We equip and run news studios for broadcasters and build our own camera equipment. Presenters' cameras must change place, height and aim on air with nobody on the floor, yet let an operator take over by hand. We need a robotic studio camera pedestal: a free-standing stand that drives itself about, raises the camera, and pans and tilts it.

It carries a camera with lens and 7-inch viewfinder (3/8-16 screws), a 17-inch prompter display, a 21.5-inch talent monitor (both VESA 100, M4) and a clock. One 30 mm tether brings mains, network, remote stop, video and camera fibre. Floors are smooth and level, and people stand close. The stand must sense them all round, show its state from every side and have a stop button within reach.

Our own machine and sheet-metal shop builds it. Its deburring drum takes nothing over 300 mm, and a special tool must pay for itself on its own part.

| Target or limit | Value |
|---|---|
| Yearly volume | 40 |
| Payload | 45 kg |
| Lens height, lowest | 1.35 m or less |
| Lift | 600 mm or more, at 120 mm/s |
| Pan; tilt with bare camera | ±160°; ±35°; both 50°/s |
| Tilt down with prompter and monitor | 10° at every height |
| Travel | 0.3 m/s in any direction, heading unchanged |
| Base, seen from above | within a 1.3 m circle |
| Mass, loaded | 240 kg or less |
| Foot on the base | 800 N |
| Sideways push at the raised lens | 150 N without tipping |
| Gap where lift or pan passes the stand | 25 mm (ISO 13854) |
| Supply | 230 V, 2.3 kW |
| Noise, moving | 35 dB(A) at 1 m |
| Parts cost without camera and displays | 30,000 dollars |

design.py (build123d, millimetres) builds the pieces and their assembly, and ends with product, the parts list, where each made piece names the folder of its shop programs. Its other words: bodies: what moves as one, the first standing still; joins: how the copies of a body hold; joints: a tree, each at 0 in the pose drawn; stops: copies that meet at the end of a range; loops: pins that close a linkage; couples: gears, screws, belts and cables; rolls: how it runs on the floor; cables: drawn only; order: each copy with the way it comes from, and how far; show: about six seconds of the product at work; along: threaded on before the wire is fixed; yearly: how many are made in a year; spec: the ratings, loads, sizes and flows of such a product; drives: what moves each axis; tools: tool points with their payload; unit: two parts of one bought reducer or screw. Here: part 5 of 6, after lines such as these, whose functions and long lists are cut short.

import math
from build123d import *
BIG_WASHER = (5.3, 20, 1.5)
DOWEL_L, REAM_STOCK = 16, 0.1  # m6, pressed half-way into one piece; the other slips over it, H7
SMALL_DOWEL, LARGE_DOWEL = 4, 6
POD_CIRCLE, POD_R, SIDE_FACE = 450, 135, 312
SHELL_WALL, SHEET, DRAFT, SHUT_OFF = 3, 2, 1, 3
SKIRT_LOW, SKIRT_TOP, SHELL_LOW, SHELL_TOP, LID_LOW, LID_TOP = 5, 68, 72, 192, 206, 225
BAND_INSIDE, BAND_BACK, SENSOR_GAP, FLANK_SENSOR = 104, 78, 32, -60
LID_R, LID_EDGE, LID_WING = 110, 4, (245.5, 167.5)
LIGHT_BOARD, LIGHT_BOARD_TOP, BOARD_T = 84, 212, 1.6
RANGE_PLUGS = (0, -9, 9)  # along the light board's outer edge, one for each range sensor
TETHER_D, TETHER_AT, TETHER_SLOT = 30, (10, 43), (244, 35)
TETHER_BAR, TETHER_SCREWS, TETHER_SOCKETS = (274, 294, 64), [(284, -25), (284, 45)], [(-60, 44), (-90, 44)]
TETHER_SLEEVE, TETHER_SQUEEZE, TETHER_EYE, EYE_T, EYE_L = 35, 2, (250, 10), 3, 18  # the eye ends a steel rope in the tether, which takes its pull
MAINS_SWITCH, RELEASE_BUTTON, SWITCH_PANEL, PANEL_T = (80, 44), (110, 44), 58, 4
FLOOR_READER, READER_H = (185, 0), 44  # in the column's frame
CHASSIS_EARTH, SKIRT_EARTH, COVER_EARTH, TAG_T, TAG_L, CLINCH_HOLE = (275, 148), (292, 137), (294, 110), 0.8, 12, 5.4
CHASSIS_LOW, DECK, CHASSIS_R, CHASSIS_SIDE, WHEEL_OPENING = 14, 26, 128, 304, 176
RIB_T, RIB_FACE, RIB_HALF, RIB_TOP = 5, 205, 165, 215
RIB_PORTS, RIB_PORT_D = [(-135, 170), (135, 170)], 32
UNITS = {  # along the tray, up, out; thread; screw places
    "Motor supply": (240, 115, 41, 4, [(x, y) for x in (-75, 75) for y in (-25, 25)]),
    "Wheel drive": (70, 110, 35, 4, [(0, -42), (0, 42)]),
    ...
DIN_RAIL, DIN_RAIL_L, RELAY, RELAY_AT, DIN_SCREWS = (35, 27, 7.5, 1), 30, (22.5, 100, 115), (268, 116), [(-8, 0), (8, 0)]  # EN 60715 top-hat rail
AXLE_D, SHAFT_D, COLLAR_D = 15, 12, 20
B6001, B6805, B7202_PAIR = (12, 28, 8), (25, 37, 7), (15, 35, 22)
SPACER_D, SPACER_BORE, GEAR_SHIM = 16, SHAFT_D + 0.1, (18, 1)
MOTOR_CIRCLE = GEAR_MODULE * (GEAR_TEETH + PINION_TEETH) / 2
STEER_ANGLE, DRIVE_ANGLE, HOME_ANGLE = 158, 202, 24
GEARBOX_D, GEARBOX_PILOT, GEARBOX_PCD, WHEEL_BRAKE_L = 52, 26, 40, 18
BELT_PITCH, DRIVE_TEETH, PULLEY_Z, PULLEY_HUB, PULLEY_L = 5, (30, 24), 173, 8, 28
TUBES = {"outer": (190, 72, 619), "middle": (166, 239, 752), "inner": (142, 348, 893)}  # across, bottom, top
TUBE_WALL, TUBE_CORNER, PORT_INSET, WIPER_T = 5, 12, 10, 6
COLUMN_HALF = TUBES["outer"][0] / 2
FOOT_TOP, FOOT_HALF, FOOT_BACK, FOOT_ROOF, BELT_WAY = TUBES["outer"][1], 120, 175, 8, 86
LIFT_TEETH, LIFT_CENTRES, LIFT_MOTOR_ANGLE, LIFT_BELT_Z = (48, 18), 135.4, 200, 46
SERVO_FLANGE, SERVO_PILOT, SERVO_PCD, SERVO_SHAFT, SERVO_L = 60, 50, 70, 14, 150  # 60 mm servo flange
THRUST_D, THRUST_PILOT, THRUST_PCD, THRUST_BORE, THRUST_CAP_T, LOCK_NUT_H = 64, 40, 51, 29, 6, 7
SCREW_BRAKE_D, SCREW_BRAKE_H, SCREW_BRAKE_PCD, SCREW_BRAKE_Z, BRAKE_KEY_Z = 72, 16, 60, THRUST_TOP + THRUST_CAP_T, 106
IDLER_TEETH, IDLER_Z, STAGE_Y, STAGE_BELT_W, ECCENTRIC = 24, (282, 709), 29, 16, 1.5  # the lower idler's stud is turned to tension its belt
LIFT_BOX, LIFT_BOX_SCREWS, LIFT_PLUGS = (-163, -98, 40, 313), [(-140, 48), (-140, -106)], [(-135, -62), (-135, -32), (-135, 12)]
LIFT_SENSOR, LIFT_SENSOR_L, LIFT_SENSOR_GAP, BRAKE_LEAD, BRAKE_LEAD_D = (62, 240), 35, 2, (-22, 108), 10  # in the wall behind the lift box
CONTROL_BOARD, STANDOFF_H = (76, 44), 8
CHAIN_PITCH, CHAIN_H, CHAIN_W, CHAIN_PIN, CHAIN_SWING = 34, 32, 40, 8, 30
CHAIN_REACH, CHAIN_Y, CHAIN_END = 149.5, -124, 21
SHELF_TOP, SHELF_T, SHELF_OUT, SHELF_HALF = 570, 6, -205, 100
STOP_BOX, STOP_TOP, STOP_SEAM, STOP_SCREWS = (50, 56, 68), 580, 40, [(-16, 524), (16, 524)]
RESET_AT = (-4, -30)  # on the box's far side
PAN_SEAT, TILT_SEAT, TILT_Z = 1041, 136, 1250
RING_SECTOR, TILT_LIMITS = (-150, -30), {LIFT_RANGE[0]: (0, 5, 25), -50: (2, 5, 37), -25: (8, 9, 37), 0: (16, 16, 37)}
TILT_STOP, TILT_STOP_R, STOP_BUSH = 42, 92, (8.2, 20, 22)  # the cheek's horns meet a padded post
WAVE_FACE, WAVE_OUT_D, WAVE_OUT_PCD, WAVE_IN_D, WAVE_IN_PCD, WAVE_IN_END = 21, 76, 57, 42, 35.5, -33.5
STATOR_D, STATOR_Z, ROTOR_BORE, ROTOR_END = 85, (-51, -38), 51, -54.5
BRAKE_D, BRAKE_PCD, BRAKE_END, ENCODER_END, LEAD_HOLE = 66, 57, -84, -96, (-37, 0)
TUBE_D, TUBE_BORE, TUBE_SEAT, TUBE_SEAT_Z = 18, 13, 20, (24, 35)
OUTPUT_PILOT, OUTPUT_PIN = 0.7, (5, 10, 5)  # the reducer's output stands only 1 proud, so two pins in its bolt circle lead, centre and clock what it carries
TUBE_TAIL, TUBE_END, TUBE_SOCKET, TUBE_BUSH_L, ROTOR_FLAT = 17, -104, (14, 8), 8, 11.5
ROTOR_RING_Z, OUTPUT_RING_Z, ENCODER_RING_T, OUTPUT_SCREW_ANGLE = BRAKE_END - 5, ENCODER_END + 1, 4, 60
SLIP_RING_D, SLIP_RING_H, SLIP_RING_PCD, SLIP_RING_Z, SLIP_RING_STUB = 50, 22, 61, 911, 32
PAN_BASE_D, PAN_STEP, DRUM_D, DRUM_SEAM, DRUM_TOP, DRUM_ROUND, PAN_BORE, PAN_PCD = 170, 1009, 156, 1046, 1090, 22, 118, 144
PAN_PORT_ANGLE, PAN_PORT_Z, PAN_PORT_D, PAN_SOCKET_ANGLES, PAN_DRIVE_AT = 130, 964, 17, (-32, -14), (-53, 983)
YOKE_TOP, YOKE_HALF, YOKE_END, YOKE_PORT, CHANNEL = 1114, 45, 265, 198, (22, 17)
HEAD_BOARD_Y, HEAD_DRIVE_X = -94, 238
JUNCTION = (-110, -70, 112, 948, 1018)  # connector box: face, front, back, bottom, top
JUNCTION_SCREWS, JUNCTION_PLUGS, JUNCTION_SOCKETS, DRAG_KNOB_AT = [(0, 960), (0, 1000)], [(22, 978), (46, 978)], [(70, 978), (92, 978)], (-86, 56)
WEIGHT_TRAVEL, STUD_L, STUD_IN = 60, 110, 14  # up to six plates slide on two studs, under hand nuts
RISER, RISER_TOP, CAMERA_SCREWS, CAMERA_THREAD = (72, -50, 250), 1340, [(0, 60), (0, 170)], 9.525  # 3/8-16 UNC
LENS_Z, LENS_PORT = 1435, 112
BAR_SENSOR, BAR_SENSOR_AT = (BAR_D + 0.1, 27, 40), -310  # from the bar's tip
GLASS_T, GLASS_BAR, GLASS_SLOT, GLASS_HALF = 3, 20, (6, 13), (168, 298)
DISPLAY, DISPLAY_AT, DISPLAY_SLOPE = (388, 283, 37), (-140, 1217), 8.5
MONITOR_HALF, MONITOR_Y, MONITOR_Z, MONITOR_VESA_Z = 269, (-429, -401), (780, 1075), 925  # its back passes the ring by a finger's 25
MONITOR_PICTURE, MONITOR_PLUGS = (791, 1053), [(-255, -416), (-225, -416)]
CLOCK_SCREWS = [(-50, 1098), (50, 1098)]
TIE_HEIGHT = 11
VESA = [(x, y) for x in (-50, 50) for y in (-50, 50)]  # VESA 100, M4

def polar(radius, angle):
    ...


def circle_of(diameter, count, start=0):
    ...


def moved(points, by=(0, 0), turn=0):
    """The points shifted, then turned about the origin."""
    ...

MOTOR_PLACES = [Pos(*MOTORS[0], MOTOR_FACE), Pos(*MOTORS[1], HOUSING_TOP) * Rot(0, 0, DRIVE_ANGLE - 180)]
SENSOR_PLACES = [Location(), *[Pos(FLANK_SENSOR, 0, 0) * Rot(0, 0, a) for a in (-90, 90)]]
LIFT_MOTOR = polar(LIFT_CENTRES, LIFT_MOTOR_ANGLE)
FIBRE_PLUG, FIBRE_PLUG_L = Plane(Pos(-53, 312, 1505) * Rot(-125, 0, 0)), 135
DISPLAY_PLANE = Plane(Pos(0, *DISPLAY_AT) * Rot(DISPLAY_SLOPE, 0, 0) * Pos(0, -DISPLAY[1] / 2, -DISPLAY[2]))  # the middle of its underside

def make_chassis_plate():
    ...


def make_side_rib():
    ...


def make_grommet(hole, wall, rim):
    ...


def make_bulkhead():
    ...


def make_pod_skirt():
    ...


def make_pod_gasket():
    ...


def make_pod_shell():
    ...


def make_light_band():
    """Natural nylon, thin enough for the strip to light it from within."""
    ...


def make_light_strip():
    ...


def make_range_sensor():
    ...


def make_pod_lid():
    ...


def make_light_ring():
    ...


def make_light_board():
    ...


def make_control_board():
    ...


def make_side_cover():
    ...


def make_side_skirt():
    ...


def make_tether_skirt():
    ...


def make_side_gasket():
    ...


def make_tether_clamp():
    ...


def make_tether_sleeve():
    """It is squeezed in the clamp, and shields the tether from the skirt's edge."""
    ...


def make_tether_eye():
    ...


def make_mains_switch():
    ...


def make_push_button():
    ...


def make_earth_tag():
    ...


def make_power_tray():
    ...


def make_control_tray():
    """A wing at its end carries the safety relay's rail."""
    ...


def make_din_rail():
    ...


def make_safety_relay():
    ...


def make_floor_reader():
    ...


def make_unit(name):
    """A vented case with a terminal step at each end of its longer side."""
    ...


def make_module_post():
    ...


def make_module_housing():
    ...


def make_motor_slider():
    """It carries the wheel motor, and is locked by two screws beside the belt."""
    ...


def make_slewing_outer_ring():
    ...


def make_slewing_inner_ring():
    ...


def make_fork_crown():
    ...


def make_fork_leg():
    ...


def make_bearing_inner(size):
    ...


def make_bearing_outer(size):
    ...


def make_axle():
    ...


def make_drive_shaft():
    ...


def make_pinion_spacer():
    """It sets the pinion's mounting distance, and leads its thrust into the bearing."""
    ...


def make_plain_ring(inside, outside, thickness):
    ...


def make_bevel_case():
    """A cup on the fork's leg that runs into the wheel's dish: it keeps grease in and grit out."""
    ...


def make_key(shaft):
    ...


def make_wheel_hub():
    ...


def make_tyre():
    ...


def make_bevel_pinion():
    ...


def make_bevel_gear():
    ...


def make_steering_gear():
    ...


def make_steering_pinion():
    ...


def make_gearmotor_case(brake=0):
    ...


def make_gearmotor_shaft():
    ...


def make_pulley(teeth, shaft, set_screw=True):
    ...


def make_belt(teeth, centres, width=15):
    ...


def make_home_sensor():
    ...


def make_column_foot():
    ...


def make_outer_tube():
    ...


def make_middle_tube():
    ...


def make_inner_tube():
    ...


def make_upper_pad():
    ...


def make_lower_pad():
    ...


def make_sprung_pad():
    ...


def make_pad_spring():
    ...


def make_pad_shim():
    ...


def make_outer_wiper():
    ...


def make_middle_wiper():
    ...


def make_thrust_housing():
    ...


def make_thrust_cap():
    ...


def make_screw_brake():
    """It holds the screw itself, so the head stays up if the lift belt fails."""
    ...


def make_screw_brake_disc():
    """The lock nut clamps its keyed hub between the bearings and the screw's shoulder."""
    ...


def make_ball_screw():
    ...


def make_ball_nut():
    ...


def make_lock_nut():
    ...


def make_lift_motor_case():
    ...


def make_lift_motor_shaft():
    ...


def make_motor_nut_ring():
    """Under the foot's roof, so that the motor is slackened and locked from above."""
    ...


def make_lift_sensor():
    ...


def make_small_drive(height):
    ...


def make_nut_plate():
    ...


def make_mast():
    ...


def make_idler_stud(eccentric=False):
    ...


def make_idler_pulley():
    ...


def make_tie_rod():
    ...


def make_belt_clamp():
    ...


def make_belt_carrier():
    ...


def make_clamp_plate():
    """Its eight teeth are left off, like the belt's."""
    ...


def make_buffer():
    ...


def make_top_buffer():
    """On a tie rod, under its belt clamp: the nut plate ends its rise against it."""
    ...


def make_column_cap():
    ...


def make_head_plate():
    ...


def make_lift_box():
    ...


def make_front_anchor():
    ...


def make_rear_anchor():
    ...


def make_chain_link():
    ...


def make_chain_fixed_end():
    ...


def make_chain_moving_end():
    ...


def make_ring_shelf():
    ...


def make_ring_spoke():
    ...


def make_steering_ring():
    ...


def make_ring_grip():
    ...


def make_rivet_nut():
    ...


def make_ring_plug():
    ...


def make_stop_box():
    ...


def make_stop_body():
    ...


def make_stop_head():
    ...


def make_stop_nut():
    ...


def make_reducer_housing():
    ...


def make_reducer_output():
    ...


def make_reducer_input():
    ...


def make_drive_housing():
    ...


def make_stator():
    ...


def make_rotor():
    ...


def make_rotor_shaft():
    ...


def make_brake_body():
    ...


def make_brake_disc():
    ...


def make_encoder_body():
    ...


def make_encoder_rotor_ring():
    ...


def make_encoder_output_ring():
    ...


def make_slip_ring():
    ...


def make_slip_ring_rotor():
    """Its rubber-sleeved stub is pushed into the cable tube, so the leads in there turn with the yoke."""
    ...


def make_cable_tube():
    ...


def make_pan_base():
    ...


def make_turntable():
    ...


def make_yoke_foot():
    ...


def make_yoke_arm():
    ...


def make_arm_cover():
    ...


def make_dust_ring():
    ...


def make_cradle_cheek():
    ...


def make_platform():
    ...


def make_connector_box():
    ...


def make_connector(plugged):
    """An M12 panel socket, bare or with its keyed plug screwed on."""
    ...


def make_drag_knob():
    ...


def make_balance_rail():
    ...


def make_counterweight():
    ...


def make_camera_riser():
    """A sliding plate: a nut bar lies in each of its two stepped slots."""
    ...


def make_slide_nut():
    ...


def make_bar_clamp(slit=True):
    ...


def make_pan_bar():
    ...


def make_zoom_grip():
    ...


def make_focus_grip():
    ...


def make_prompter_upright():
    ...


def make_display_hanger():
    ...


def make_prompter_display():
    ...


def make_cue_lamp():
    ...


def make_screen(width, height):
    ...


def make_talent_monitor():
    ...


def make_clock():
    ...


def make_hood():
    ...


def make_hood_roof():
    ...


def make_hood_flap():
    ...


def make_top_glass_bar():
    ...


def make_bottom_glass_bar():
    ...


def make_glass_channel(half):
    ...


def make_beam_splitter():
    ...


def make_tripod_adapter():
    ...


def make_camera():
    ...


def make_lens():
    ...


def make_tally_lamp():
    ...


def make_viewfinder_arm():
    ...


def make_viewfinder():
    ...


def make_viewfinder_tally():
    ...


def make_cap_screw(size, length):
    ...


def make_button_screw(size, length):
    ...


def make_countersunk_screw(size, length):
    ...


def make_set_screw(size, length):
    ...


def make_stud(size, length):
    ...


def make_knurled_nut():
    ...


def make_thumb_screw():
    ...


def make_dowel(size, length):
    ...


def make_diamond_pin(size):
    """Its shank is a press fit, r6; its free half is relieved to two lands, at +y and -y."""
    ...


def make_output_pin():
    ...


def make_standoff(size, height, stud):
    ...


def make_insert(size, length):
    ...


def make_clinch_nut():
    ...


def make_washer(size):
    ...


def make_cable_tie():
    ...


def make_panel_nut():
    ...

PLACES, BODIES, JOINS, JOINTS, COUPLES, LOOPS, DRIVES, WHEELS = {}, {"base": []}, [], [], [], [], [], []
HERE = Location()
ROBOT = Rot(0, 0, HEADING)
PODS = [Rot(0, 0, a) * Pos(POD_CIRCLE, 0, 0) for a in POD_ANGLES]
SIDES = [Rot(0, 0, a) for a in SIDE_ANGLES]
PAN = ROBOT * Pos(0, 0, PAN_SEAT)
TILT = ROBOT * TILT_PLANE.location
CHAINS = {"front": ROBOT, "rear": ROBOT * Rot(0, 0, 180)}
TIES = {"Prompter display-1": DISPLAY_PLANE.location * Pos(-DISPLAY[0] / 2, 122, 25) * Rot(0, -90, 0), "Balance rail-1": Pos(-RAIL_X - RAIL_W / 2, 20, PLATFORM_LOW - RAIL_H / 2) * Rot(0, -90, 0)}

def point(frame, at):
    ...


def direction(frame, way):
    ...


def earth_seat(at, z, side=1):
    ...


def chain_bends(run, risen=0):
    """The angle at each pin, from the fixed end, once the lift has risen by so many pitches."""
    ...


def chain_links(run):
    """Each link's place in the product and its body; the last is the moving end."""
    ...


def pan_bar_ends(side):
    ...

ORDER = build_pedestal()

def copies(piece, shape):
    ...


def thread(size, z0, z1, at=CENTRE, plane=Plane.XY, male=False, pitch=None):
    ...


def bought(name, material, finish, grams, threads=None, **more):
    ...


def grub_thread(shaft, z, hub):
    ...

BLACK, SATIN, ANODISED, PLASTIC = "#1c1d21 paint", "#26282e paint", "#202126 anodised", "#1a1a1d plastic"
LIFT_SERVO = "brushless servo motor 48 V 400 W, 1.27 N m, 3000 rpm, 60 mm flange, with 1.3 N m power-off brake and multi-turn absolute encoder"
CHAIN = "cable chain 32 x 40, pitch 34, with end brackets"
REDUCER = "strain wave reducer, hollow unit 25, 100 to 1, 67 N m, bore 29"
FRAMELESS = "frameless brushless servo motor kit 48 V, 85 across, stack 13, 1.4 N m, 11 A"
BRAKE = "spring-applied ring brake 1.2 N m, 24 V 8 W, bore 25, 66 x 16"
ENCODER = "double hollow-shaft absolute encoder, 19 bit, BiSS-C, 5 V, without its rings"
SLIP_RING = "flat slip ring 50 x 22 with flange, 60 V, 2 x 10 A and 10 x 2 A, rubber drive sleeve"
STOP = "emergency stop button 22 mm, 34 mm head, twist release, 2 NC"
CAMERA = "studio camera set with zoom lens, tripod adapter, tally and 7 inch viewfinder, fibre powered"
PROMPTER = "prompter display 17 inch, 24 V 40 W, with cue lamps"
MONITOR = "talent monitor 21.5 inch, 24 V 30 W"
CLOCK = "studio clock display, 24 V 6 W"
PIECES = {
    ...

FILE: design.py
    "Lock nut": bought("self-locking bearing nut M15 x 1, 25 x 7", "steel", "blackened steel", 15, thread(15, 0, LOCK_NUT_H, pitch=1)),
    "Lift motor": bought(LIFT_SERVO, "steel", "#303236 paint", 1700),
    "Lift motor shaft": bought(LIFT_SERVO, "steel", "bright steel", 62),
    "Lift drive": bought("servo drive 48 V, 30 A peak, safe torque off, braking resistor", "aluminium", "#2b4f8e paint", 190),
    "Head drive": bought("servo drive 48 V, 16 A peak, safe torque off, four analogue inputs", "aluminium", "#2b4f8e paint", 70),
    "Lift buffer": bought("rubber buffer 50 x 50 M10, stud 28 mm", "rubber", "black rubber", 160, thread(10, 0, -28, male=True)),
    "Chain link": bought(CHAIN, "PA6-GF30", PLASTIC, 16),
    "Chain fixed end": bought(CHAIN, "PA6-GF30", PLASTIC, 26),
    "Chain moving end": bought(CHAIN, "PA6-GF30", PLASTIC, 20),
    "Grommet": bought("rubber grommet for a 32 hole in 5 plate, bore 26", "rubber EPDM", "black rubber", 4),
    "Cable tie": bought("cable tie 4.8 on a self-adhesive mount 19 x 19", "PA6", PLASTIC, 1.5),
    "Ring grip": bought("foam grip sleeve 25 x 33, 760 long", "foam", "black rubber", 66),
    "Rivet nut": bought("blind rivet nut M6 with a 4 mm spacer head", "steel", "zinc steel", 7, thread(6, 0, -18)),
    "Ring plug": bought("domed, grooved end cap for 25 tube", "ABS", "#30343f plastic", 17),
    "Emergency stop button": bought(STOP, "PA6", PLASTIC, 42, thread(22, 0, -20, male=True, pitch=1.5)),
    "Emergency stop head": bought(STOP, "PA6", "#d81e1e plastic", 9),
    "Emergency stop nut": bought("fixing ring M22 x 1.5", "PA6", "grey plastic", 3, thread(22, 0, 6, pitch=1.5)),
    "Reducer housing": bought(REDUCER, "alloy steel", "grey steel", 1428),
    "Reducer output": bought(REDUCER, "bearing steel", "bright steel", 420, thread(4, WAVE_FACE, WAVE_FACE - 6, circle_of(WAVE_OUT_PCD, 12))),
    "Reducer input": bought(REDUCER, "alloy steel", "bright steel", 200, thread(3, WAVE_IN_END, WAVE_IN_END + 4.5, circle_of(WAVE_IN_PCD, 6))),
    "Motor stator": bought(FRAMELESS, "laminated silicon steel", "copper", 334),
    "Motor rotor": bought(FRAMELESS, "steel ring with neodymium magnets", "nickel", 120),
    "Brake": bought(BRAKE, "mild steel S235", "zinc steel", 270),
    "Brake disc": bought(BRAKE, "steel", "blackened steel", 45),
    "Encoder": bought(ENCODER, "aluminium", "#1f6b3a plastic", 50),
    "Encoder rotor ring": bought("magnetic code ring 45 x 4, bore 25, for a set screw", "steel", "blackened steel", 30, thread(3, 22.5, B6805[0] / 2, [(0, ROTOR_RING_Z + ENCODER_RING_T / 2)], Plane.XZ)),
    "Encoder output ring": bought("magnetic code ring 45 x 4 on a hub, bore 17, for a set screw", "steel", "blackened steel", 65, grub_thread(TUBE_TAIL, TUBE_END + 4, 28)),
    "Tube bush": bought("plain bearing bush 18 x 20 x 8, dry-running polymer", "acetal (POM)", "grey plastic", 0.7),
    "Output pin": bought("screw-in locating pin 5 g6 x 10, tapered nose, M4 x 5", "tool steel O1", "ground steel", 1.9, thread(4, 0, -OUTPUT_PIN[2], male=True)),
    "Diamond pin 4x16": bought("diamond locating pin 4 g6 x 16, shank r6, hardened and ground", "tool steel O1", "ground steel", 1.3),
    "Diamond pin 6x16": bought("diamond locating pin 6 g6 x 16, shank r6, hardened and ground", "tool steel O1", "ground steel", 3),
    "Slip ring": bought(SLIP_RING, "aluminium", "anodised aluminium", 105),
    "Slip ring rotor": bought(SLIP_RING, "PBT-GF30", PLASTIC, 15),
    "Tilt stop": bought("polyurethane stop bush 20 x 22 on a steel core, bore 8", "steel", "black rubber", 22),
    "Bar sensor": bought("two-axis strain gauge sleeve for a 20 mm bar, 200 N, with amplifier, 5 V", "PA6", PLASTIC, 20),
    "Tripod adapter": bought(CAMERA, "aluminium", BLACK, 900, thread(CAMERA_THREAD, RISER_TOP, RISER_TOP + 15, CAMERA_SCREWS, pitch=1.588)),
    "Camera": bought(CAMERA, "aluminium", "#4c505c paint", 4900),
    "Lens": bought(CAMERA, "aluminium", BLACK, 1900),
    "Tally lamp": bought(CAMERA, "PC", "#4a3f46 plastic", 90),
    "Viewfinder arm": bought(CAMERA, "aluminium", SATIN, 900),
    "Viewfinder": bought(CAMERA, "aluminium", "#3c3d46 paint", 1600),
    "Viewfinder tally": bought(CAMERA, "PC", "#e8562a plastic", 20),
    "Camera screw 3/8x32": bought("socket cap screw 3/8-16 UNC x 1 1/4", "alloy steel", "blackened steel", 27, thread(CAMERA_THREAD, 0, -31.75, male=True, pitch=1.588)),
    "Zoom grip": bought("lens zoom demand grip with clamp for a 20 mm bar", "PA6", PLASTIC, 350),
    "Focus grip": bought("lens focus demand grip with clamp for a 20 mm bar", "PA6", PLASTIC, 520),
    "Prompter display": bought(PROMPTER, "aluminium", BLACK, 4100, thread(4, 0, 10, VESA)),
    "Prompter screen": bought(PROMPTER, "glass", "#2a1c34 plastic", 310),
    "Cue lamp": bought(PROMPTER, "PC", "#b3262a plastic", 20),
    "Talent monitor": bought(MONITOR, "aluminium", BLACK, 4500, thread(4, -MONITOR_Y[1], 10 - MONITOR_Y[1], moved(VESA, (0, MONITOR_VESA_Z)), Plane.XZ)),
    "Talent screen": bought(MONITOR, "glass", "#5b5a74 plastic", 460),
    "Clock": bought(CLOCK, "aluminium", BLACK, 1400, thread(4, -MONITOR_Y[1], 10 - MONITOR_Y[1], CLOCK_SCREWS, Plane.XZ)),
    "Clock screen": bought(CLOCK, "acrylic", "#0d3320 plastic", 35),
    "Beam splitter": bought("beam splitter glass 70/30, 3 mm, cut to size", "glass", "clear", 1450),
    "Top glass channel": bought("rubber glazing channel for 3 mm, 596 long", "rubber EPDM", "black rubber", 25),
    "Bottom glass channel": bought("rubber glazing channel for 3 mm, 336 long", "rubber EPDM", "black rubber", 14),
    "Thumb screw M4x8": bought("knurled thumb screw M4 x 8, high", "steel", "blackened steel", 14, thread(4, 0, -8, male=True)),
}


# Cables

CABLES = []
JACKET, WHITE, ORANGE, EARTH = "black rubber", "#d9d9de plastic", "#c8641e plastic", "#8fbf26 plastic"
LOOM_X, LOOM_CORNER = 232, 180  # the looms ring the base above the trays


def route(body, frame, *corners):
    return [(body, Vector(point(frame, corner))) for corner in corners]


def cable(diameter, finish, *routes):
    """A cable along straight legs, whose corners are rounded as far as the legs allow."""
    bodies, corners = zip(*(corner for leg in routes for corner in leg))
    legs = [b - a for a, b in zip(corners, corners[1:])]
    ways, room = [leg.normalized() for leg in legs], [leg.length / 2 for leg in legs]
    room[0], room[-1] = legs[0].length, legs[-1].length
    through = [(bodies[0], corners[0], ways[0])]
    for k in range(1, len(legs)):
        cut = min(room[k - 1], room[k])
        through += [(bodies[k], corners[k] - ways[k - 1] * cut, ways[k - 1]), (bodies[k], corners[k] + ways[k] * cut, ways[k])]
    through.append((bodies[-1], corners[-1], ways[-1]))
    through = [p for p, following in zip(through, through[1:]) if (following[1] - p[1]).length > diameter / 2] + through[-1:]
    CABLES.append({"d": diameter, "finish": finish, "through": [[body, point(HERE, at), direction(HERE, way)] for body, at, way in through]})


def on_tray(k, *corners):
    return route("base", SIDES[k % 3], *corners)


def round_pod(k, way, z):
    """From tray k to its neighbour."""
    return on_tray(k, (LOOM_X, way * (LOOM_CORNER - 40), z), (LOOM_X, way * LOOM_CORNER, z)) + on_tray(k + way, (LOOM_X, -way * LOOM_CORNER, z), (LOOM_X, way * (40 - LOOM_CORNER), z))


def in_chain(run, lane, layer=0):
    """In at the fixed end, along the links, and out through the column's cap."""
    links = chain_links(run)
    (first, _), (last, stage) = links[0], links[-1]
    return route("base", first, (-75 - layer, layer, lane), (-CHAIN_PITCH, layer, lane)) + [corner for place, body in links for corner in route(body, place, (CHAIN_PITCH / 2, layer, lane))] + route(stage, last, (62 + layer, layer, lane))


def from_port(k, port, lane, rise=0):
    """Out of a tray's bay, through a grommet into the well."""
    y, z = RIB_PORTS[port]
    return on_tray(k, (265, y + lane, z + rise), (RIB_FACE - 35, y + lane, z + rise))


def through_pan(lane, rise):
    """From the slip ring up the pan drive's bore, and along the yoke's channel to where it rises into the arm."""
    z = DRUM_TOP + CHANNEL[1] - 4
    return route("pan", ROBOT, (0, lane, SLIP_RING_Z + SLIP_RING_STUB), (0, lane, z - 40), (0, lane, z), (60, 2 * lane, z), (rise - 46, 2 * lane, z), (rise, 2 * lane, z))


def to_pan_drive(lane, rise):
    """Out through the pan base's port, into the connector box."""
    z, x = PAN_PORT_Z + rise, PAN_DRIVE_AT[0] - 7 - 2 * lane
    return (route("upper stage", ROBOT * Rot(0, 0, PAN_PORT_ANGLE), (42, lane, z), (98, lane, z))
            + route("upper stage", ROBOT, (x, JUNCTION[2] - SHELL_WALL - UNITS["Pan drive"][2] + 12, PAN_PORT_Z - 4)))

def wire_base():
    (y, z), floor = TETHER_AT, TETHER_D / 2
    lying = [(-232, -425), (-122, -595), (50, -850), (-90, -930), (-348, -451), (-523, -50), (-570, 250), (-330, 560), (-420, 770), (-930, 585), (-1110, 760), (-1000, 930), (-730, 1115)]
    back, rope = TETHER_BAR[0], DECK + SHEET + 3.3
    cable(TETHER_D, JACKET, on_tray(0, (back, y, z), (SIDE_FACE + 68, y, z)), route("base", HERE, (-270, -320, floor + 8), *[(*at, floor) for at in lying]))
    cable(3, "stainless steel", on_tray(0, (TETHER_EYE[0] + EYE_L, y, rope), (back + 10, y, rope)))
    # Mains: with slack to the filter, to the switch and back, and on to the three supplies
    cable(7, JACKET, on_tray(0, (back, y + 6, 48), (236, y + 6, 48), (248, 60, 42), (248, 60, 84)))
    cable(6, JACKET, on_tray(0, (248, 76, 84), (244, *MAINS_SWITCH), (TETHER_BAR[1] - 30, *MAINS_SWITCH)))
    cable(5, JACKET, on_tray(0, (242, 44, 142), (264, 44, 142), (264, 24, 116), (234, 24, 116)))
    cable(6, JACKET, on_tray(0, (248, 72, 136), (248, 72, 192)), round_pod(0, 1, 192), on_tray(1, (280, -95, 185), (285, -156, 120), (249, -156, 120)))
    cable(6, JACKET, on_tray(0, (248, 58, 136), (248, 58, 192)), round_pod(0, -1, 192), on_tray(2, (LOOM_X, -50, 192), (285, -156, 185), (285, -156, 120), (249, -156, 120)))

    # Earth: from the filter's stud to the chassis, and from there to each skirt and cover; the slack to lift these off is left out
    chassis, skirt, cover = ([point(earth_seat(*seat), (TAG_L + lead, 0, 2)) for lead in (0, 16)] for seat in ((CHASSIS_EARTH, DECK), (SKIRT_EARTH, SKIRT_TOP - SHEET, -1), (COVER_EARTH, SHELL_LOW + SHEET)))
    cable(3, EARTH, on_tray(0, (242, 42, 78), (260, 42, 78), (260, 46, 30), (260, 110, 30), (259, 198, 34), (CHASSIS_EARTH[0], 198, DECK + 2), *chassis[::-1]))
    for k in range(len(SIDES)):
        cable(3, EARTH, on_tray(k, *chassis, (279, 184, 56), (284, 160, 52), *skirt[::-1]))
        cable(3, EARTH, on_tray(k, *chassis, (268, 186, 70), (270, 180, 150), (290, 160, 150), *cover[::-1]))
    # 48 V, 24 V, stop line and network, from drive to drive
    cable(6, JACKET, on_tray(2, (249, 72, 141), (278, 72, 141), (278, 112, 141), (243, 112, 141)))
    for way in (-1, 1):
        cable(6, JACKET, on_tray(2, (249, 110 - 14 * way, 135), (249, 110 - 14 * way, 170)), round_pod(2, way, 170), on_tray(2 + way, (249, 96, 170), (249, 96, 135)))
    # Logic supply, computer, safety relay and the two network sockets
    relay, terminals = RELAY_AT[0], RELAY_AT[1] + RELAY[1] / 2
    cable(4, JACKET, on_tray(0, (234, -158, 112), (254.4, -158, 112), (254.4, -158, 70), (240, -158, 70)))
    cable(4, JACKET, on_tray(0, (234, -158, 146), (253, -158, 146), (251, -158, 184), (relay, -170, 184), (relay, -170, terminals)))
    cable(4, JACKET, on_tray(0, (relay, -95, terminals), (relay, -95, 184), (280, 20, 168), (249, 108, 178), (249, 108, 135)))
    cable(4, JACKET, on_tray(0, (246, -76, 90), (246, -57, 90), (274, -55, 104), (274, 118, 104), (270, 118, 141), (243, 118, 141)))
    for (y, z), height in zip(TETHER_SOCKETS, (44, 54)):
        cable(3, JACKET, on_tray(0, (TETHER_BAR[1] - 10, y, z), (264, y, z), (256, -70, height), (240, -70, height)))
    # The tether's network to the computer, and its remote stop to the relay
    cable(3, JACKET, on_tray(0, (back, -1, 43), (262, -1, 43), (268, -70, 63), (240, -70, 63)))
    cable(4, JACKET, on_tray(0, (back, 3, 34), (261, 3, 34), (relay, -110, 34), (relay, -110, terminals - RELAY[1])))

    # The release pack and its button, to the wheel brakes' line
    cable(3, JACKET, on_tray(0, (248, -33, 91), (272, -33, 91), (270, 98, 84), (266, 98, 43), (243, 98, 43)))
    cable(3, JACKET, on_tray(0, (TETHER_BAR[1] - 14, *RELEASE_BUTTON), (243, *RELEASE_BUTTON)))


def wire_pod(k):
    pod, board, edge, eye = PODS[k], LIGHT_BOARD_TOP + 3.5, LIGHT_BOARD / 2, LID_LOW - 5
    for place, lane, detour in zip(MOTOR_PLACES, (0, 9), ([(-60, -125, -91), (-60, -85, -91)], [])):
        cable(7, ORANGE, on_tray(k, (243, 125 + lane, 43), (277 - lane, 125 + lane, 43), (277 - lane, 205 - lane, 45 + lane)), route("base", pod * place, *detour, (-35, -42, -91), (-35, -9, -91)))

    # Home sensor, light board, range sensors and light strip
    cable(3, JACKET, route("base", pod * Rot(0, 0, HOME_ANGLE), (101, -4, 182)), route("base", pod, *[(*polar(112, a), 182) for a in (0, -30, -60, -90)], (-100, -112, 182)), on_tray(k, (249, 150, 182), (249, 150, 135)))
    cable(4, JACKET, route("base", pod, (-edge, 0, board), (-46, 0, board), (-59, 14, eye + 1), (-160, 14, eye + 1), (-165, -60, 198)), on_tray(k, (249, 140, 198), (249, 140, 135)))
    for place, y, detour in zip(SENSOR_PLACES, RANGE_PLUGS, ([], [(70, -70, eye)], [(70, 70, eye)])):
        cable(3, JACKET, route("base", pod * place, (LID_R - 2, 0, eye), (86, 0, eye)), route("base", pod, *detour, (74, y, eye), (59, y, eye), (46, y, board), (edge, y, board)))
    cable(3, JACKET, route("base", pod, (0, BAND_INSIDE - 2, eye), (0, 59, eye), (0, 46, board), (0, edge, board)))


def to_head(side):
    """Round the lift box, through the front chain, and to a plug on the pan base."""
    lane, plug = 3.5 * side, PAN_BASE_D / 2 + 46
    loom = [(-65, -170, 186), (-150, -158, 204), (-198, -110, 224), (-197, -22, 310), (-190, 5, 440), (-205, -105, 500), (-195, CHAIN_Y, 560), (-175, CHAIN_Y, 675)]
    return (from_port(1, 0, lane) + route("base", ROBOT * Pos(-lane, -lane, 0), *loom) + in_chain("front", lane)
            + route("upper stage", ROBOT * Rot(0, 0, PAN_SOCKET_ANGLES[side < 0]), (plug + 35, 0, PAN_PORT_Z), (plug, 0, PAN_PORT_Z)))


def wire_column():
    (power, data, stop), top, plug = LIFT_PLUGS, LIFT_BOX[3] - 10, LIFT_BOX[3] + 46
    drive, board, button = FOOT_TOP + 80, -COLUMN_HALF - STANDOFF_H - BOARD_T, SHELF_OUT - STOP_BOX[0] / 2
    relay, terminals, socket = RELAY_AT[0], RELAY_AT[1] + RELAY[1] / 2, (LIFT_MOTOR[0], LIFT_MOTOR[1] + 38)

    # 48 V to the head, and its 24 V, stop lines and bus
    cable(6, JACKET, on_tray(1, (249, 72, 125), (284, 72, 125), (280, -20, 165)), to_head(1))
    cable(6, WHITE, on_tray(1, (243, 112, 141), (274, 112, 141), (274, 90, 186)), to_head(-1))

    # The same to the lift box; the stop and reset buttons; the floor reader
    cable(6, JACKET, on_tray(1, (249, 72, 140), (284, 72, 140), (272, -20, 177)), from_port(1, 0, 0, -6), route("base", ROBOT, (-65, -170, 179), (-150, -158, 197), (-198, -110, 216), (-196, -40, 275), (-192, -40, 400), (*power, 405), (*power, plug)))
    jacket = on_tray(0, (228, -135, 174), (RIB_FACE - 35, -135, 170)) + route("base", ROBOT, (-182, 60, 300), (-180, -20, 410), (*data, 410), (*data, plug))  # the relay's lines and the computer's bus share it
    cable(6, JACKET, on_tray(0, (relay, -135, terminals), (relay, -135, 202)), jacket)
    cable(4, JACKET, on_tray(0, (240, -70, 80), (254.4, -70, 80), (254.4, -70, 202), (relay, -135, 202)), jacket)
    cable(5, JACKET, route("base", ROBOT, (*stop, plug), (*stop, 400), (button, 0, 440), (button, 0, STOP_TOP - 47)))
    x, z = button + RESET_AT[0], STOP_TOP + RESET_AT[1]
    cable(2, JACKET, route("base", ROBOT, (x, 17, z - 6), (x, 17, z - 34), (x, 4, z - 34), (x, 4, STOP_TOP - 47)))
    cable(4, JACKET, on_tray(1, (243, 128, 141), (265, 128, 141)), from_port(1, 1, 0), route("base", ROBOT, (*FLOOR_READER, 140), (*FLOOR_READER, DECK + READER_H)))

    # Inside the lift box: power and motor; both stop channels and the reset, from plug to plug; drive and board; the two brakes; the sensor
    cable(5, JACKET, route("base", ROBOT, (*power, top), (*power, 265), (-135, 4, 235), (-135, 4, drive)))
    cable(6, ORANGE, route("base", ROBOT, (*socket, FOOT_TOP + 110), (socket[0], 16, FOOT_TOP + 110), (socket[0], 16, drive)))
    cable(4, JACKET, route("base", ROBOT, (*stop, top), (*stop, 284), (data[0], data[1] + 3, 284), (data[0], data[1] + 3, top)))
    cable(4, JACKET, route("base", ROBOT, (data[0] - 3, data[1], top), (data[0] - 3, data[1], 272), (-136, 26, 250), (-136, 26, drive)))
    cable(4, JACKET, route("base", ROBOT, (data[0] + 2, data[1] - 2, top), (data[0] + 2, data[1] - 2, 268), (board, data[1] - 2, 268)))
    cable(4, JACKET, route("base", ROBOT, (board, 12, 268), (-122, 12, 268), (-122, 26, 190), (-122, 26, drive)))
    cable(2.5, JACKET, route("base", ROBOT, (socket[0] + 7, socket[1], FOOT_TOP + 116), (socket[0] + 7, 4, FOOT_TOP + 116), (-118, 2, 235), (-118, -40, 260), (board, -40, 260)))
    y, z = -BRAKE_LEAD[0], BRAKE_LEAD[1]
    cable(2.5, JACKET, route("base", ROBOT, (-SCREW_BRAKE_D / 2, 0, z), (-58, 0, z), (-76, y, z), (-92, y, z), (-104, y, z), (-104, y, 205), (-116, -40, 248), (board, -40, 248)))
    y, z, tail = -LIFT_SENSOR[0], LIFT_SENSOR[1], -TUBES["middle"][0] / 2 - LIFT_SENSOR_GAP - LIFT_SENSOR_L
    cable(3, JACKET, route("base", ROBOT, (tail, y, z), (-148, y, z), (-145, -2, z - 10), (-145, -2, drive)))


def wire_head():
    drive, lead, board, level = YOKE_TOP + 24, STATOR_Z[0] - 5.5, 170, TILT_Z + HEAD_BOARD_Y
    low, rim = SLIP_RING_Z + 13, SLIP_RING_D / 2

    # From the two plugs to the slip ring, and on to the pan drive; the pan motor, its brake and its encoder stay on the fixed side
    for angle in PAN_SOCKET_ANGLES:
        cable(5, JACKET, route("upper stage", ROBOT * Rot(0, 0, angle), (PAN_BASE_D / 2 - 10, 0, PAN_PORT_Z), (44, 0, PAN_PORT_Z), (44, 0, low), (rim, 0, low)))
    cable(5, JACKET, route("upper stage", ROBOT * Rot(0, 0, PAN_PORT_ANGLE), (rim - 0.2, -3, low), (42, -3, low)), to_pan_drive(-3, -2))
    cable(5, ORANGE, route("upper stage", PAN, (*LEAD_HOLE, lead), (*LEAD_HOLE, BRAKE_END)), route("upper stage", ROBOT, (-42, 0, low), (*polar(42, PAN_PORT_ANGLE + 4), low)), to_pan_drive(3, -2))
    for z, side, end in ((BRAKE_END + 6, -1, [(200, -32, level + 6), (board, -32, level + 6)]), (ENCODER_END + 4, 1, [(252, -4, 1165), (252, -4, drive)])):
        cable(2.5, JACKET, route("upper stage", PAN, (*polar(BRAKE_D / 2, 90), z), (*polar(48, 90), z)), to_pan_drive(2 * side, 4))
        cable(2.5, JACKET, route("pan", TILT, (0, -BRAKE_D / 2, z), (0, -62, z)), route("pan", ROBOT, *end))

    # From the slip ring to the head drive, and from there to the tilt motor, the control board and the pan bars' sensors
    for lane, rise, finish in ((3, 190, JACKET), (-3, 197, WHITE)):
        cable(5, finish, through_pan(lane, rise), route("pan", ROBOT, (rise, 2 * lane, 1172), (HEAD_DRIVE_X, 2 * lane, 1172), (HEAD_DRIVE_X, 2 * lane, drive)))
    cable(6, ORANGE, route("pan", TILT, (*LEAD_HOLE, lead), (*LEAD_HOLE, -108)), route("pan", ROBOT, (244, 12, 1190), (244, 12, drive)))
    for side in (-1, 1):
        y, z = 3.5 * side, TILT_Z - 2.5
        cable(2.5, JACKET, route("tilt", ROBOT * pan_bar_ends(side)[1], (0, -12, BAR_SENSOR_AT), (0, -16, BAR_SENSOR_AT - 25)), route("tilt", ROBOT, (60 * side, 110, 1235), (40, y, z), (90, y, z)),
              route("pan", ROBOT, (236, y, z), (254, y, z), (254, y, 1200), (228, y, 1165), (228, y, drive)))
    cable(4, JACKET, route("pan", ROBOT, (board, 24, level + 6), (231, 12, level + 6), (231, 12, drive)))
    # Zoom and focus demands, through the tilt drive's bore
    cable(5, JACKET, route("pan", ROBOT, (board, 10, level + 12), (200, 10, level + 12), (256, 0, 1200), (258, 0, TILT_Z), (224, 0, TILT_Z)),
          route("tilt", ROBOT, (60, 0, TILT_Z), (20, 0, 1235), (-95, 0, 1235), (-100, -20, 1330), (-66, -72, 1360), (-66, -72, LENS_Z - 36)))
    # Inside the connector box
    inside, top = JUNCTION[0] + 10, JUNCTION[4] - 10
    for (y, z), (other, _) in zip(JUNCTION_PLUGS, JUNCTION_SOCKETS):
        cable(2.5, JACKET, route("upper stage", ROBOT, (inside, y, z), (inside + 12, y, z), (inside + 12, other, z), (inside, other, z)))
    cable(2.5, JACKET, route("upper stage", ROBOT, (*DRAG_KNOB_AT, top), (*DRAG_KNOB_AT, 978), (inside, *JUNCTION_PLUGS[1])))


def from_tether(lane):
    return on_tray(0, (TETHER_BAR[0], 10 + lane, 50), (254, 8 + lane, 50), (260, 8 + lane, 100))


def up_the_rear(lane, layer=0):
    """From the tether's bay round the column and through the rear chain."""
    return (on_tray(0, (262 + layer, 8 + lane, 200 + layer), (275, 80, 195 + layer)) + from_port(0, 1, lane, layer)
            + route("base", ROBOT * Pos(layer, lane, layer), (-150, -175, 130), (0, -185, 95), (150, -130, 95), (165, 110, 120), (180, 118, 280), (218, 124, 420), (218, 124, 845)) + in_chain("rear", lane, layer))


def service_loop(drop):
    """The slack that pan and tilt take up."""
    return route("upper stage", ROBOT * Pos(0, 0, -drop), (-230, 124, 908), (-300, 115, 888), (-350, 85, 850), (-305, 55, 848), (-267, 40, 925))


def wire_payload():
    display, (at_display, at_rail) = ROBOT * DISPLAY_PLANE.location * Pos(4 - DISPLAY[0] / 2, 0, 7), (ROBOT * tie for tie in TIES.values())
    from_computer = on_tray(0, (240, -70, 72), (266, -70, 72), (266, 3, 72))
    for start, lane, (y, z) in zip((from_tether(-10), from_computer), (-10, -5), JUNCTION_PLUGS):
        cable(5, JACKET, start, up_the_rear(lane), route("upper stage", ROBOT, (-190, y + 50, z), (-190, y, z), (JUNCTION[0] - 46, y, z)))
    # The prompter's video and its 24 V; the camera's fibre
    cable(5, JACKET, from_tether(0), up_the_rear(0), service_loop(10), route("tilt", at_display, (-2.5, 45, TIE_HEIGHT), (-2.5, -15, TIE_HEIGHT)), route("tilt", display, (-45, 75, 0), (0, 75, 0)))
    cable(5, JACKET, on_tray(0, (241, -152, 130), (241, -171, 130), (244, -171, 168), (247, -60, 168)), up_the_rear(0, 7), service_loop(-10),
          route("tilt", at_display, (2.5, 45, TIE_HEIGHT), (2.5, -30, TIE_HEIGHT)), route("tilt", display, (-22, 56, 0), (0, 56, 0)))
    cable(7, JACKET, from_tether(7), up_the_rear(7), service_loop(0), route("tilt", ROBOT, (-225, -110, 1170)), route("tilt", at_rail, (0, -70, TIE_HEIGHT), (0, 200, TIE_HEIGHT)),
          route("tilt", ROBOT, (-100, 320, 1350), (-82, 430, 1375)), route("tilt", ROBOT * FIBRE_PLUG.location, (0, 0, FIBRE_PLUG_L + 30), (0, 0, FIBRE_PLUG_L)))
    # The prompter loops power and video on to the talent monitor and the clock
    cable(5, JACKET, route("tilt", display, (0, 45, 0), (-65, 45, 0)), route("tilt", ROBOT, (*MONITOR_PLUGS[0], 1145), (*MONITOR_PLUGS[0], MONITOR_Z[1] + 26)))
    cable(5, JACKET, route("tilt", display, (0, -35, 0), (-35, -35, 0)), route("tilt", ROBOT, (*MONITOR_PLUGS[1], 1135), (*MONITOR_PLUGS[1], MONITOR_Z[1] + 26)))
    cable(4, JACKET, route("tilt", display, (0, 20, 0), (-40, 20, 0)), route("tilt", ROBOT, (-215, -300, 1095), (-195, -415, 1100), (-150, -415, 1100)))
    for side in (-1, 1):
        cable(4, JACKET, route("tilt", ROBOT * pan_bar_ends(side)[1], (0, -14, -165), (0, -18, -250), (0, -26, -330)),
              route("tilt", ROBOT, (-85, 60, 1215), (-95 + 5 * side, 10, 1330), (-66 + 8 * side, -58, 1365), (-66 + 8 * side, -58, LENS_Z - 36)))


wire_base()
for number in range(len(PODS)):
    wire_pod(number)
wire_column()
wire_head()
wire_payload()
if __name__ == "__main__":
    assembly = Compound(children=[
        *copies("Chassis plate", make_chassis_plate()),  # Chassis plate
        *copies("Side rib", make_side_rib()),  # Side rib
        *copies("Bulkhead", make_bulkhead()),  # Bulkhead
        *copies("Grommet", make_grommet(RIB_PORT_D, RIB_T, 2.5)),  # Grommet
        *copies("Lead grommet", make_grommet(BRAKE_LEAD_D, TUBE_WALL, 1)),  # Lead grommet
        *copies("Pod skirt", make_pod_skirt()),  # Pod skirt
        *copies("Pod gasket", make_pod_gasket()),  # Pod gasket
        *copies("Module post", make_module_post()),  # Module post
        *copies("Fork crown", make_fork_crown()),  # Fork crown
        *copies("Bearing 6001 outer ring", make_bearing_outer(B6001)),  # Bearing 6001 outer ring
        *copies("Bearing 6001 inner ring", make_bearing_inner(B6001)),  # Bearing 6001 inner ring
        *copies("Drive shaft", make_drive_shaft()),  # Drive shaft
        *copies("Shaft key", make_key(SHAFT_D)),  # Shaft key
        *copies("Bevel pinion", make_bevel_pinion()),  # Bevel pinion
        *copies("Axle", make_axle()),  # Axle
        *copies("Axle key", make_key(AXLE_D)),  # Axle key
        *copies("Wheel hub", make_wheel_hub()),  # Wheel hub
        *copies("Tyre", make_tyre()),  # Tyre
        *copies("Bevel gear", make_bevel_gear()),  # Bevel gear
        *copies("Fork leg", make_fork_leg()),  # Fork leg
        *copies("Module housing", make_module_housing()),  # Module housing
        *copies("Slewing bearing outer ring", make_slewing_outer_ring()),  # Slewing bearing outer ring
        *copies("Slewing bearing inner ring", make_slewing_inner_ring()),  # Slewing bearing inner ring
        *copies("Gearmotor", make_gearmotor_case()),  # Gearmotor
        *copies("Gearmotor shaft", make_gearmotor_shaft()),  # Gearmotor shaft
        *copies("Braked gearmotor", make_gearmotor_case(WHEEL_BRAKE_L)),  # Braked gearmotor
        *copies("Braked gearmotor shaft", make_gearmotor_shaft()),  # Braked gearmotor shaft
        *copies("Motor slider", make_motor_slider()),  # Motor slider
        *copies("Pinion spacer", make_pinion_spacer()),  # Pinion spacer
        *copies("Gear shim", make_plain_ring(SHAFT_D + 0.1, *GEAR_SHIM)),  # Gear shim
        *copies("Bevel case", make_bevel_case()),  # Bevel case
        *copies("Shaft pulley", make_pulley(DRIVE_TEETH[0], SHAFT_D)),  # Shaft pulley
        *copies("Motor pulley", make_pulley(DRIVE_TEETH[1], SHAFT_D)),  # Motor pulley
        *copies("Steering pinion", make_steering_pinion()),  # Steering pinion
        *copies("Steering gear", make_steering_gear()),  # Steering gear
        *copies("Wheel belt", make_belt(DRIVE_TEETH, MOTOR_CIRCLE)),  # Wheel belt
        *copies("Home sensor", make_home_sensor()),  # Home sensor
        *copies("Control tray", make_control_tray()),  # Control tray
        *copies("Logic supply", make_unit("Logic supply")),  # Logic supply
        *copies("Motion computer", make_unit("Motion computer")),  # Motion computer
        *copies("Safety relay", make_safety_relay()),  # Safety relay
        *copies("DIN rail", make_din_rail()),  # DIN rail
        *copies("Release pack", make_unit("Release pack")),  # Release pack
        *copies("Inlet filter", make_unit("Inlet filter")),  # Inlet filter
        *copies("Wheel drive", make_unit("Wheel drive")),  # Wheel drive
        *copies("Skirt standoff", make_standoff(4, SKIRT_TOP - SHEET - DECK, 8)),  # Skirt standoff
        *copies("Earth tag", make_earth_tag()),  # Earth tag
        *copies("Power tray", make_power_tray()),  # Power tray
        *copies("Motor supply", make_unit("Motor supply")),  # Motor supply
        *copies("Tether sleeve", make_tether_sleeve()),  # Tether sleeve
        *copies("Tether eye", make_tether_eye()),  # Tether eye
        *copies("Mains switch", make_mains_switch()),  # Mains switch
        *copies("Switch nut", make_stop_nut()),  # Switch nut
        *copies("Release button", make_push_button()),  # Release button
        *copies("Floor reader", make_floor_reader()),  # Floor reader
        *copies("Tether clamp", make_tether_clamp()),  # Tether clamp
        *copies("Panel socket", make_connector(False)),  # Panel socket
        *copies("Pod shell", make_pod_shell()),  # Pod shell
        *copies("Tether skirt", make_tether_skirt()),  # Tether skirt
        *copies("Side cover", make_side_cover()),  # Side cover
        *copies("Side gasket", make_side_gasket()),  # Side gasket
        *copies("Side skirt", make_side_skirt()),  # Side skirt
        *copies("Pod lid", make_pod_lid()),  # Pod lid
        *copies("Light ring", make_light_ring()),  # Light ring
        *copies("Light board", make_light_board()),  # Light board
        *copies("Light band", make_light_band()),  # Light band
        *copies("Light strip", make_light_strip()),  # Light strip
        *copies("Range sensor", make_range_sensor()),  # Range sensor
        *copies("Column foot", make_column_foot()),  # Column foot
        *copies("Lift buffer", make_buffer()),  # Lift buffer
        *copies("Lift motor", make_lift_motor_case()),  # Lift motor
        *copies("Lift motor shaft", make_lift_motor_shaft()),  # Lift motor shaft
        *copies("Lift motor pulley", make_pulley(LIFT_TEETH[1], SERVO_SHAFT)),  # Lift motor pulley
        *copies("Lift drive", make_small_drive(80)),  # Lift drive
        *copies("Lift box", make_lift_box()),  # Lift box
        *copies("Plugged socket", make_connector(True)),  # Plugged socket
        *copies("Data socket", make_connector(True)),  # Data socket
        *copies("Signal socket", make_connector(True)),  # Signal socket
        *copies("Panel nut", make_panel_nut()),  # Panel nut
        *copies("Inner tube", make_inner_tube()),  # Inner tube
        *copies("Pad shim", make_pad_shim()),  # Pad shim
        *copies("Sprung guide pad", make_sprung_pad()),  # Sprung guide pad
        *copies("Pad spring", make_pad_spring()),  # Pad spring
        *copies("Lower guide pad", make_lower_pad()),  # Lower guide pad
        *copies("Idler mast", make_mast()),  # Idler mast
        *copies("Idler stud", make_idler_stud()),  # Idler stud
        *copies("Idler pulley", make_idler_pulley()),  # Idler pulley
        *copies("Tension stud", make_idler_stud(eccentric=True)),  # Tension stud
        *copies("Tension pulley", make_idler_pulley()),  # Tension pulley
        *copies("Top buffer", make_top_buffer()),  # Top buffer
        *copies("Screw brake", make_screw_brake()),  # Screw brake
        *copies("Screw brake disc", make_screw_brake_disc()),  # Screw brake disc
        *copies("Motor nut ring", make_motor_nut_ring()),  # Motor nut ring
        *copies("Lift sensor", make_lift_sensor()),  # Lift sensor
        *copies("Stage belt", make_belt((IDLER_TEETH, IDLER_TEETH), IDLER_Z[1] - IDLER_Z[0], STAGE_BELT_W)),  # Stage belt
        *copies("Belt carrier", make_belt_carrier()),  # Belt carrier
        *copies("Clamp plate", make_clamp_plate()),  # Clamp plate
        *copies("Ball screw", make_ball_screw()),  # Ball screw
        *copies("Ball nut", make_ball_nut()),  # Ball nut
        *copies("Nut plate", make_nut_plate()),  # Nut plate
        *copies("Tie rod", make_tie_rod()),  # Tie rod
        *copies("Belt clamp", make_belt_clamp()),  # Belt clamp
        *copies("Middle tube", make_middle_tube()),  # Middle tube
        *copies("Upper guide pad", make_upper_pad()),  # Upper guide pad
        *copies("Outer tube", make_outer_tube()),  # Outer tube
        *copies("Outer wiper", make_outer_wiper()),  # Outer wiper
        *copies("Middle wiper", make_middle_wiper()),  # Middle wiper
        *copies("Column cap", make_column_cap()),  # Column cap
        *copies("Thrust cap", make_thrust_cap()),  # Thrust cap
        *copies("Bearing 7202 outer ring", make_bearing_outer(B7202_PAIR)),  # Bearing 7202 outer ring
        *copies("Bearing 7202 inner ring", make_bearing_inner(B7202_PAIR)),  # Bearing 7202 inner ring
        *copies("Lock nut", make_lock_nut()),  # Lock nut
        *copies("Thrust housing", make_thrust_housing()),  # Thrust housing
        *copies("Screw pulley", make_pulley(LIFT_TEETH[0], SHAFT_D, set_screw=False)),  # Screw pulley
        *copies("Lift belt", make_belt(LIFT_TEETH, LIFT_CENTRES)),  # Lift belt
        *copies("Board standoff", make_standoff(3, STANDOFF_H, 4.5)),  # Board standoff
        *copies("Control board", make_control_board()),  # Control board
        *copies("Chain fixed end", make_chain_fixed_end()),  # Chain fixed end
        *copies("Chain link", make_chain_link()),  # Chain link
        *copies("Chain moving end", make_chain_moving_end()),  # Chain moving end
        *copies("Front chain anchor", make_front_anchor()),  # Front chain anchor
        *copies("Rear chain anchor", make_rear_anchor()),  # Rear chain anchor
        *copies("Stop box", make_stop_box()),  # Stop box
        *copies("Emergency stop button", make_stop_body()),  # Emergency stop button
        *copies("Emergency stop head", make_stop_head()),  # Emergency stop head
        *copies("Emergency stop nut", make_stop_nut()),  # Emergency stop nut
        *copies("Reset button", make_push_button()),  # Reset button
        *copies("Ring shelf", make_ring_shelf()),  # Ring shelf
        *copies("Ring spoke", make_ring_spoke()),  # Ring spoke
        *copies("Steering ring", make_steering_ring()),  # Steering ring
        *copies("Ring grip", make_ring_grip()),  # Ring grip
        *copies("Rivet nut", make_rivet_nut()),  # Rivet nut
        *copies("Ring plug", make_ring_plug()),  # Ring plug
        *copies("Head plate", make_head_plate()),  # Head plate
        *copies("Pan base", make_pan_base()),  # Pan base
        *copies("Reducer housing", make_reducer_housing()),  # Reducer housing
        *copies("Reducer output", make_reducer_output()),  # Reducer output
        *copies("Reducer input", make_reducer_input()),  # Reducer input
        *copies("Rotor shaft", make_rotor_shaft()),  # Rotor shaft
        *copies("Motor rotor", make_rotor()),  # Motor rotor
        *copies("Drive housing", make_drive_housing()),  # Drive housing
        *copies("Motor stator", make_stator()),  # Motor stator
        *copies("Bearing 6805 outer ring", make_bearing_outer(B6805)),  # Bearing 6805 outer ring
        *copies("Bearing 6805 inner ring", make_bearing_inner(B6805)),  # Bearing 6805 inner ring
        *copies("Brake", make_brake_body()),  # Brake
        *copies("Brake disc", make_brake_disc()),  # Brake disc
        *copies("Encoder", make_encoder_body()),  # Encoder
        *copies("Encoder rotor ring", make_encoder_rotor_ring()),  # Encoder rotor ring
        *copies("Encoder output ring", make_encoder_output_ring()),  # Encoder output ring
        *copies("Tube bush", make_plain_ring(TUBE_D, TUBE_D + 2, TUBE_BUSH_L)),  # Tube bush
        *copies("Output pin", make_output_pin()),  # Output pin
        *copies("Diamond pin 4x16", make_diamond_pin(SMALL_DOWEL)),  # Diamond pin 4x16
        *copies("Diamond pin 6x16", make_diamond_pin(LARGE_DOWEL)),  # Diamond pin 6x16
        *copies("Slip ring", make_slip_ring()),  # Slip ring
        *copies("Slip ring rotor", make_slip_ring_rotor()),  # Slip ring rotor
        *copies("Pan drive", make_unit("Pan drive")),  # Pan drive
        *copies("Tilt stop", make_plain_ring(*STOP_BUSH)),  # Tilt stop
        *copies("Turntable", make_turntable()),  # Turntable
        *copies("Cable tube", make_cable_tube()),  # Cable tube
        *copies("Yoke foot", make_yoke_foot()),  # Yoke foot
        *copies("Yoke arm", make_yoke_arm()),  # Yoke arm
        *copies("Cradle cheek", make_cradle_cheek()),  # Cradle cheek
        *copies("Head drive", make_small_drive(24)),  # Head drive
        *copies("Dust ring", make_dust_ring()),  # Dust ring
        *copies("Arm cover", make_arm_cover()),  # Arm cover
        *copies("Connector box", make_connector_box()),  # Connector box
        *copies("Drag control", make_drag_knob()),  # Drag control
        *copies("Cradle platform", make_platform()),  # Cradle platform
        *copies("Balance rail", make_balance_rail()),  # Balance rail
        *copies("Camera riser", make_camera_riser()),  # Camera riser
        *copies("Slide nut", make_slide_nut()),  # Slide nut
        *copies("Bar sensor", make_plain_ring(*BAR_SENSOR)),  # Bar sensor
        *copies("Tripod adapter", make_tripod_adapter()),  # Tripod adapter
        *copies("Camera", make_camera()),  # Camera
        *copies("Lens", make_lens()),  # Lens
        *copies("Tally lamp", make_tally_lamp()),  # Tally lamp
        *copies("Viewfinder arm", make_viewfinder_arm()),  # Viewfinder arm
        *copies("Viewfinder", make_viewfinder()),  # Viewfinder
        *copies("Viewfinder tally", make_viewfinder_tally()),  # Viewfinder tally
        *copies("Bar clamp", make_bar_clamp()),  # Bar clamp
        *copies("Pan bar", make_pan_bar()),  # Pan bar
        *copies("Zoom grip", make_zoom_grip()),  # Zoom grip
        *copies("Focus grip", make_focus_grip()),  # Focus grip
        *copies("Counterweight", make_counterweight()),  # Counterweight
        *copies("Prompter upright", make_prompter_upright()),  # Prompter upright

        *copies("Display hanger", make_display_hanger()),  # Display hanger
        *copies("Talent monitor", make_talent_monitor()),  # Talent monitor
        *copies("Talent screen", make_screen(477, 261)),  # Talent screen
        *copies("Clock", make_clock()),  # Clock
        *copies("Clock screen", make_screen(305, 65)),  # Clock screen
        *copies("Prompter display", make_prompter_display()),  # Prompter display
        *copies("Prompter screen", make_screen(337, 249)),  # Prompter screen
        *copies("Cue lamp", make_cue_lamp()),  # Cue lamp
        *copies("Hood roof", make_hood_roof()),  # Hood roof
        *copies("Hood", make_hood()),  # Hood
        *copies("Hood flap", make_hood_flap()),  # Hood flap
        *copies("Beam splitter", make_beam_splitter()),  # Beam splitter
        *copies("Top glass channel", make_glass_channel(GLASS_HALF[1])),  # Top glass channel
        *copies("Top glass bar", make_top_glass_bar()),  # Top glass bar
        *copies("Bottom glass channel", make_glass_channel(GLASS_HALF[0])),  # Bottom glass channel
        *copies("Bottom glass bar", make_bottom_glass_bar()),  # Bottom glass bar
        *copies("Cable tie", make_cable_tie()),  # Cable tie
        *copies("Button screw M4x12", make_button_screw(4, 12)),  # Button screw M4x12
        *copies("Button screw M4x6", make_button_screw(4, 6)),  # Button screw M4x6
        *copies("Button screw M4x8", make_button_screw(4, 8)),  # Button screw M4x8
        *copies("Button screw M5x10", make_button_screw(5, 10)),  # Button screw M5x10
        *copies("Button screw M5x12", make_button_screw(5, 12)),  # Button screw M5x12
        *copies("Button screw M6x16", make_button_screw(6, 16)),  # Button screw M6x16
        *copies("Camera screw 3/8x32", make_cap_screw(CAMERA_THREAD, 31.75)),  # Camera screw 3/8x32
        *copies("Cap screw M3x25", make_cap_screw(3, 25)),  # Cap screw M3x25
        *copies("Cap screw M3x6", make_cap_screw(3, 6)),  # Cap screw M3x6
        *copies("Cap screw M4x16", make_cap_screw(4, 16)),  # Cap screw M4x16
        *copies("Cap screw M4x20", make_cap_screw(4, 20)),  # Cap screw M4x20
        *copies("Cap screw M4x25", make_cap_screw(4, 25)),  # Cap screw M4x25
        *copies("Cap screw M4x35", make_cap_screw(4, 35)),  # Cap screw M4x35
        *copies("Cap screw M5x12", make_cap_screw(5, 12)),  # Cap screw M5x12
        *copies("Cap screw M5x20", make_cap_screw(5, 20)),  # Cap screw M5x20
        *copies("Cap screw M5x25", make_cap_screw(5, 25)),  # Cap screw M5x25
        *copies("Cap screw M5x30", make_cap_screw(5, 30)),  # Cap screw M5x30
        *copies("Cap screw M5x35", make_cap_screw(5, 35)),  # Cap screw M5x35
        *copies("Cap screw M6x20", make_cap_screw(6, 20)),  # Cap screw M6x20
        *copies("Cap screw M6x25", make_cap_screw(6, 25)),  # Cap screw M6x25
        *copies("Cap screw M6x40", make_cap_screw(6, 40)),  # Cap screw M6x40
        *copies("Cap screw M8x20", make_cap_screw(8, 20)),  # Cap screw M8x20
        *copies("Cap screw M8x25", make_cap_screw(8, 25)),  # Cap screw M8x25
        *copies("Cap screw M8x30", make_cap_screw(8, 30)),  # Cap screw M8x30
        *copies("Cap screw M8x60", make_cap_screw(8, 60)),  # Cap screw M8x60
        *copies("Clinch nut M4", make_clinch_nut()),  # Clinch nut M4
        *copies("Countersunk screw M5x10", make_countersunk_screw(5, 10)),  # Countersunk screw M5x10
        *copies("Countersunk screw M5x16", make_countersunk_screw(5, 16)),  # Countersunk screw M5x16
        *copies("Countersunk screw M6x25", make_countersunk_screw(6, 25)),  # Countersunk screw M6x25
        *copies("Countersunk screw M8x25", make_countersunk_screw(8, 25)),  # Countersunk screw M8x25
        *copies("Insert M3x6", make_insert(3, 6)),  # Insert M3x6
        *copies("Insert M4x8", make_insert(4, 8)),  # Insert M4x8
        *copies("Insert M5x6", make_insert(5, 6)),  # Insert M5x6
        *copies("Set screw M5x5", make_set_screw(5, 5)),  # Set screw M5x5
        *copies("Set screw M3x8", make_set_screw(3, 8)),  # Set screw M3x8
        *copies("Button screw M3x8", make_button_screw(3, 8)),  # Button screw M3x8
        *copies("Cap screw M8x40", make_cap_screw(8, 40)),  # Cap screw M8x40
        *copies("Stud M8x110", make_stud(8, STUD_L)),  # Stud M8x110
        *copies("Knurled nut M8", make_knurled_nut()),  # Knurled nut M8
        *copies("Thumb screw M4x8", make_thumb_screw()),  # Thumb screw M4x8
        *copies("Washer M6", make_washer(6)),  # Washer M6
        *copies("Big washer", make_plain_ring(*BIG_WASHER)),  # Big washer
        *copies("Dowel 4x10", make_dowel(4, 10)),  # Dowel 4x10
        *copies("Dowel 4x16", make_dowel(4, DOWEL_L)),  # Dowel 4x16
        *copies("Dowel 6x16", make_dowel(6, DOWEL_L)),  # Dowel 6x16
    ])


def limited(lift, pan, tilt):
    """The tilt that the controller allows at this lift and pan."""
    over_ring, elsewhere, up = TILT_LIMITS[max(row for row in TILT_LIMITS if row <= lift)]
    return min(max(tilt, -over_ring if RING_SECTOR[0] <= pan <= RING_SECTOR[1] else -elsewhere), up)


def shot(risen, pan, tilt, **move):
    rolled = {f"{run} chain {k + 1}": now - drawn for run in CHAINS for k, (now, drawn, highest) in enumerate(zip(*[chain_bends(run, n) for n in (risen, 0, 5)])) if drawn != highest or not drawn}
    lift = risen * CHAIN_PITCH
    return {"move": {"lift": lift, "pan": pan, "tilt": limited(lift, pan, tilt), **move, **rolled}, "seconds": 0.5, "steady": True}


product = {
    "name": "Robotic studio camera pedestal",
    "yearly": 40,
    "pieces": PIECES,
    "bodies": BODIES,
    "joins": JOINS,
    "joints": JOINTS,
    "loops": LOOPS,
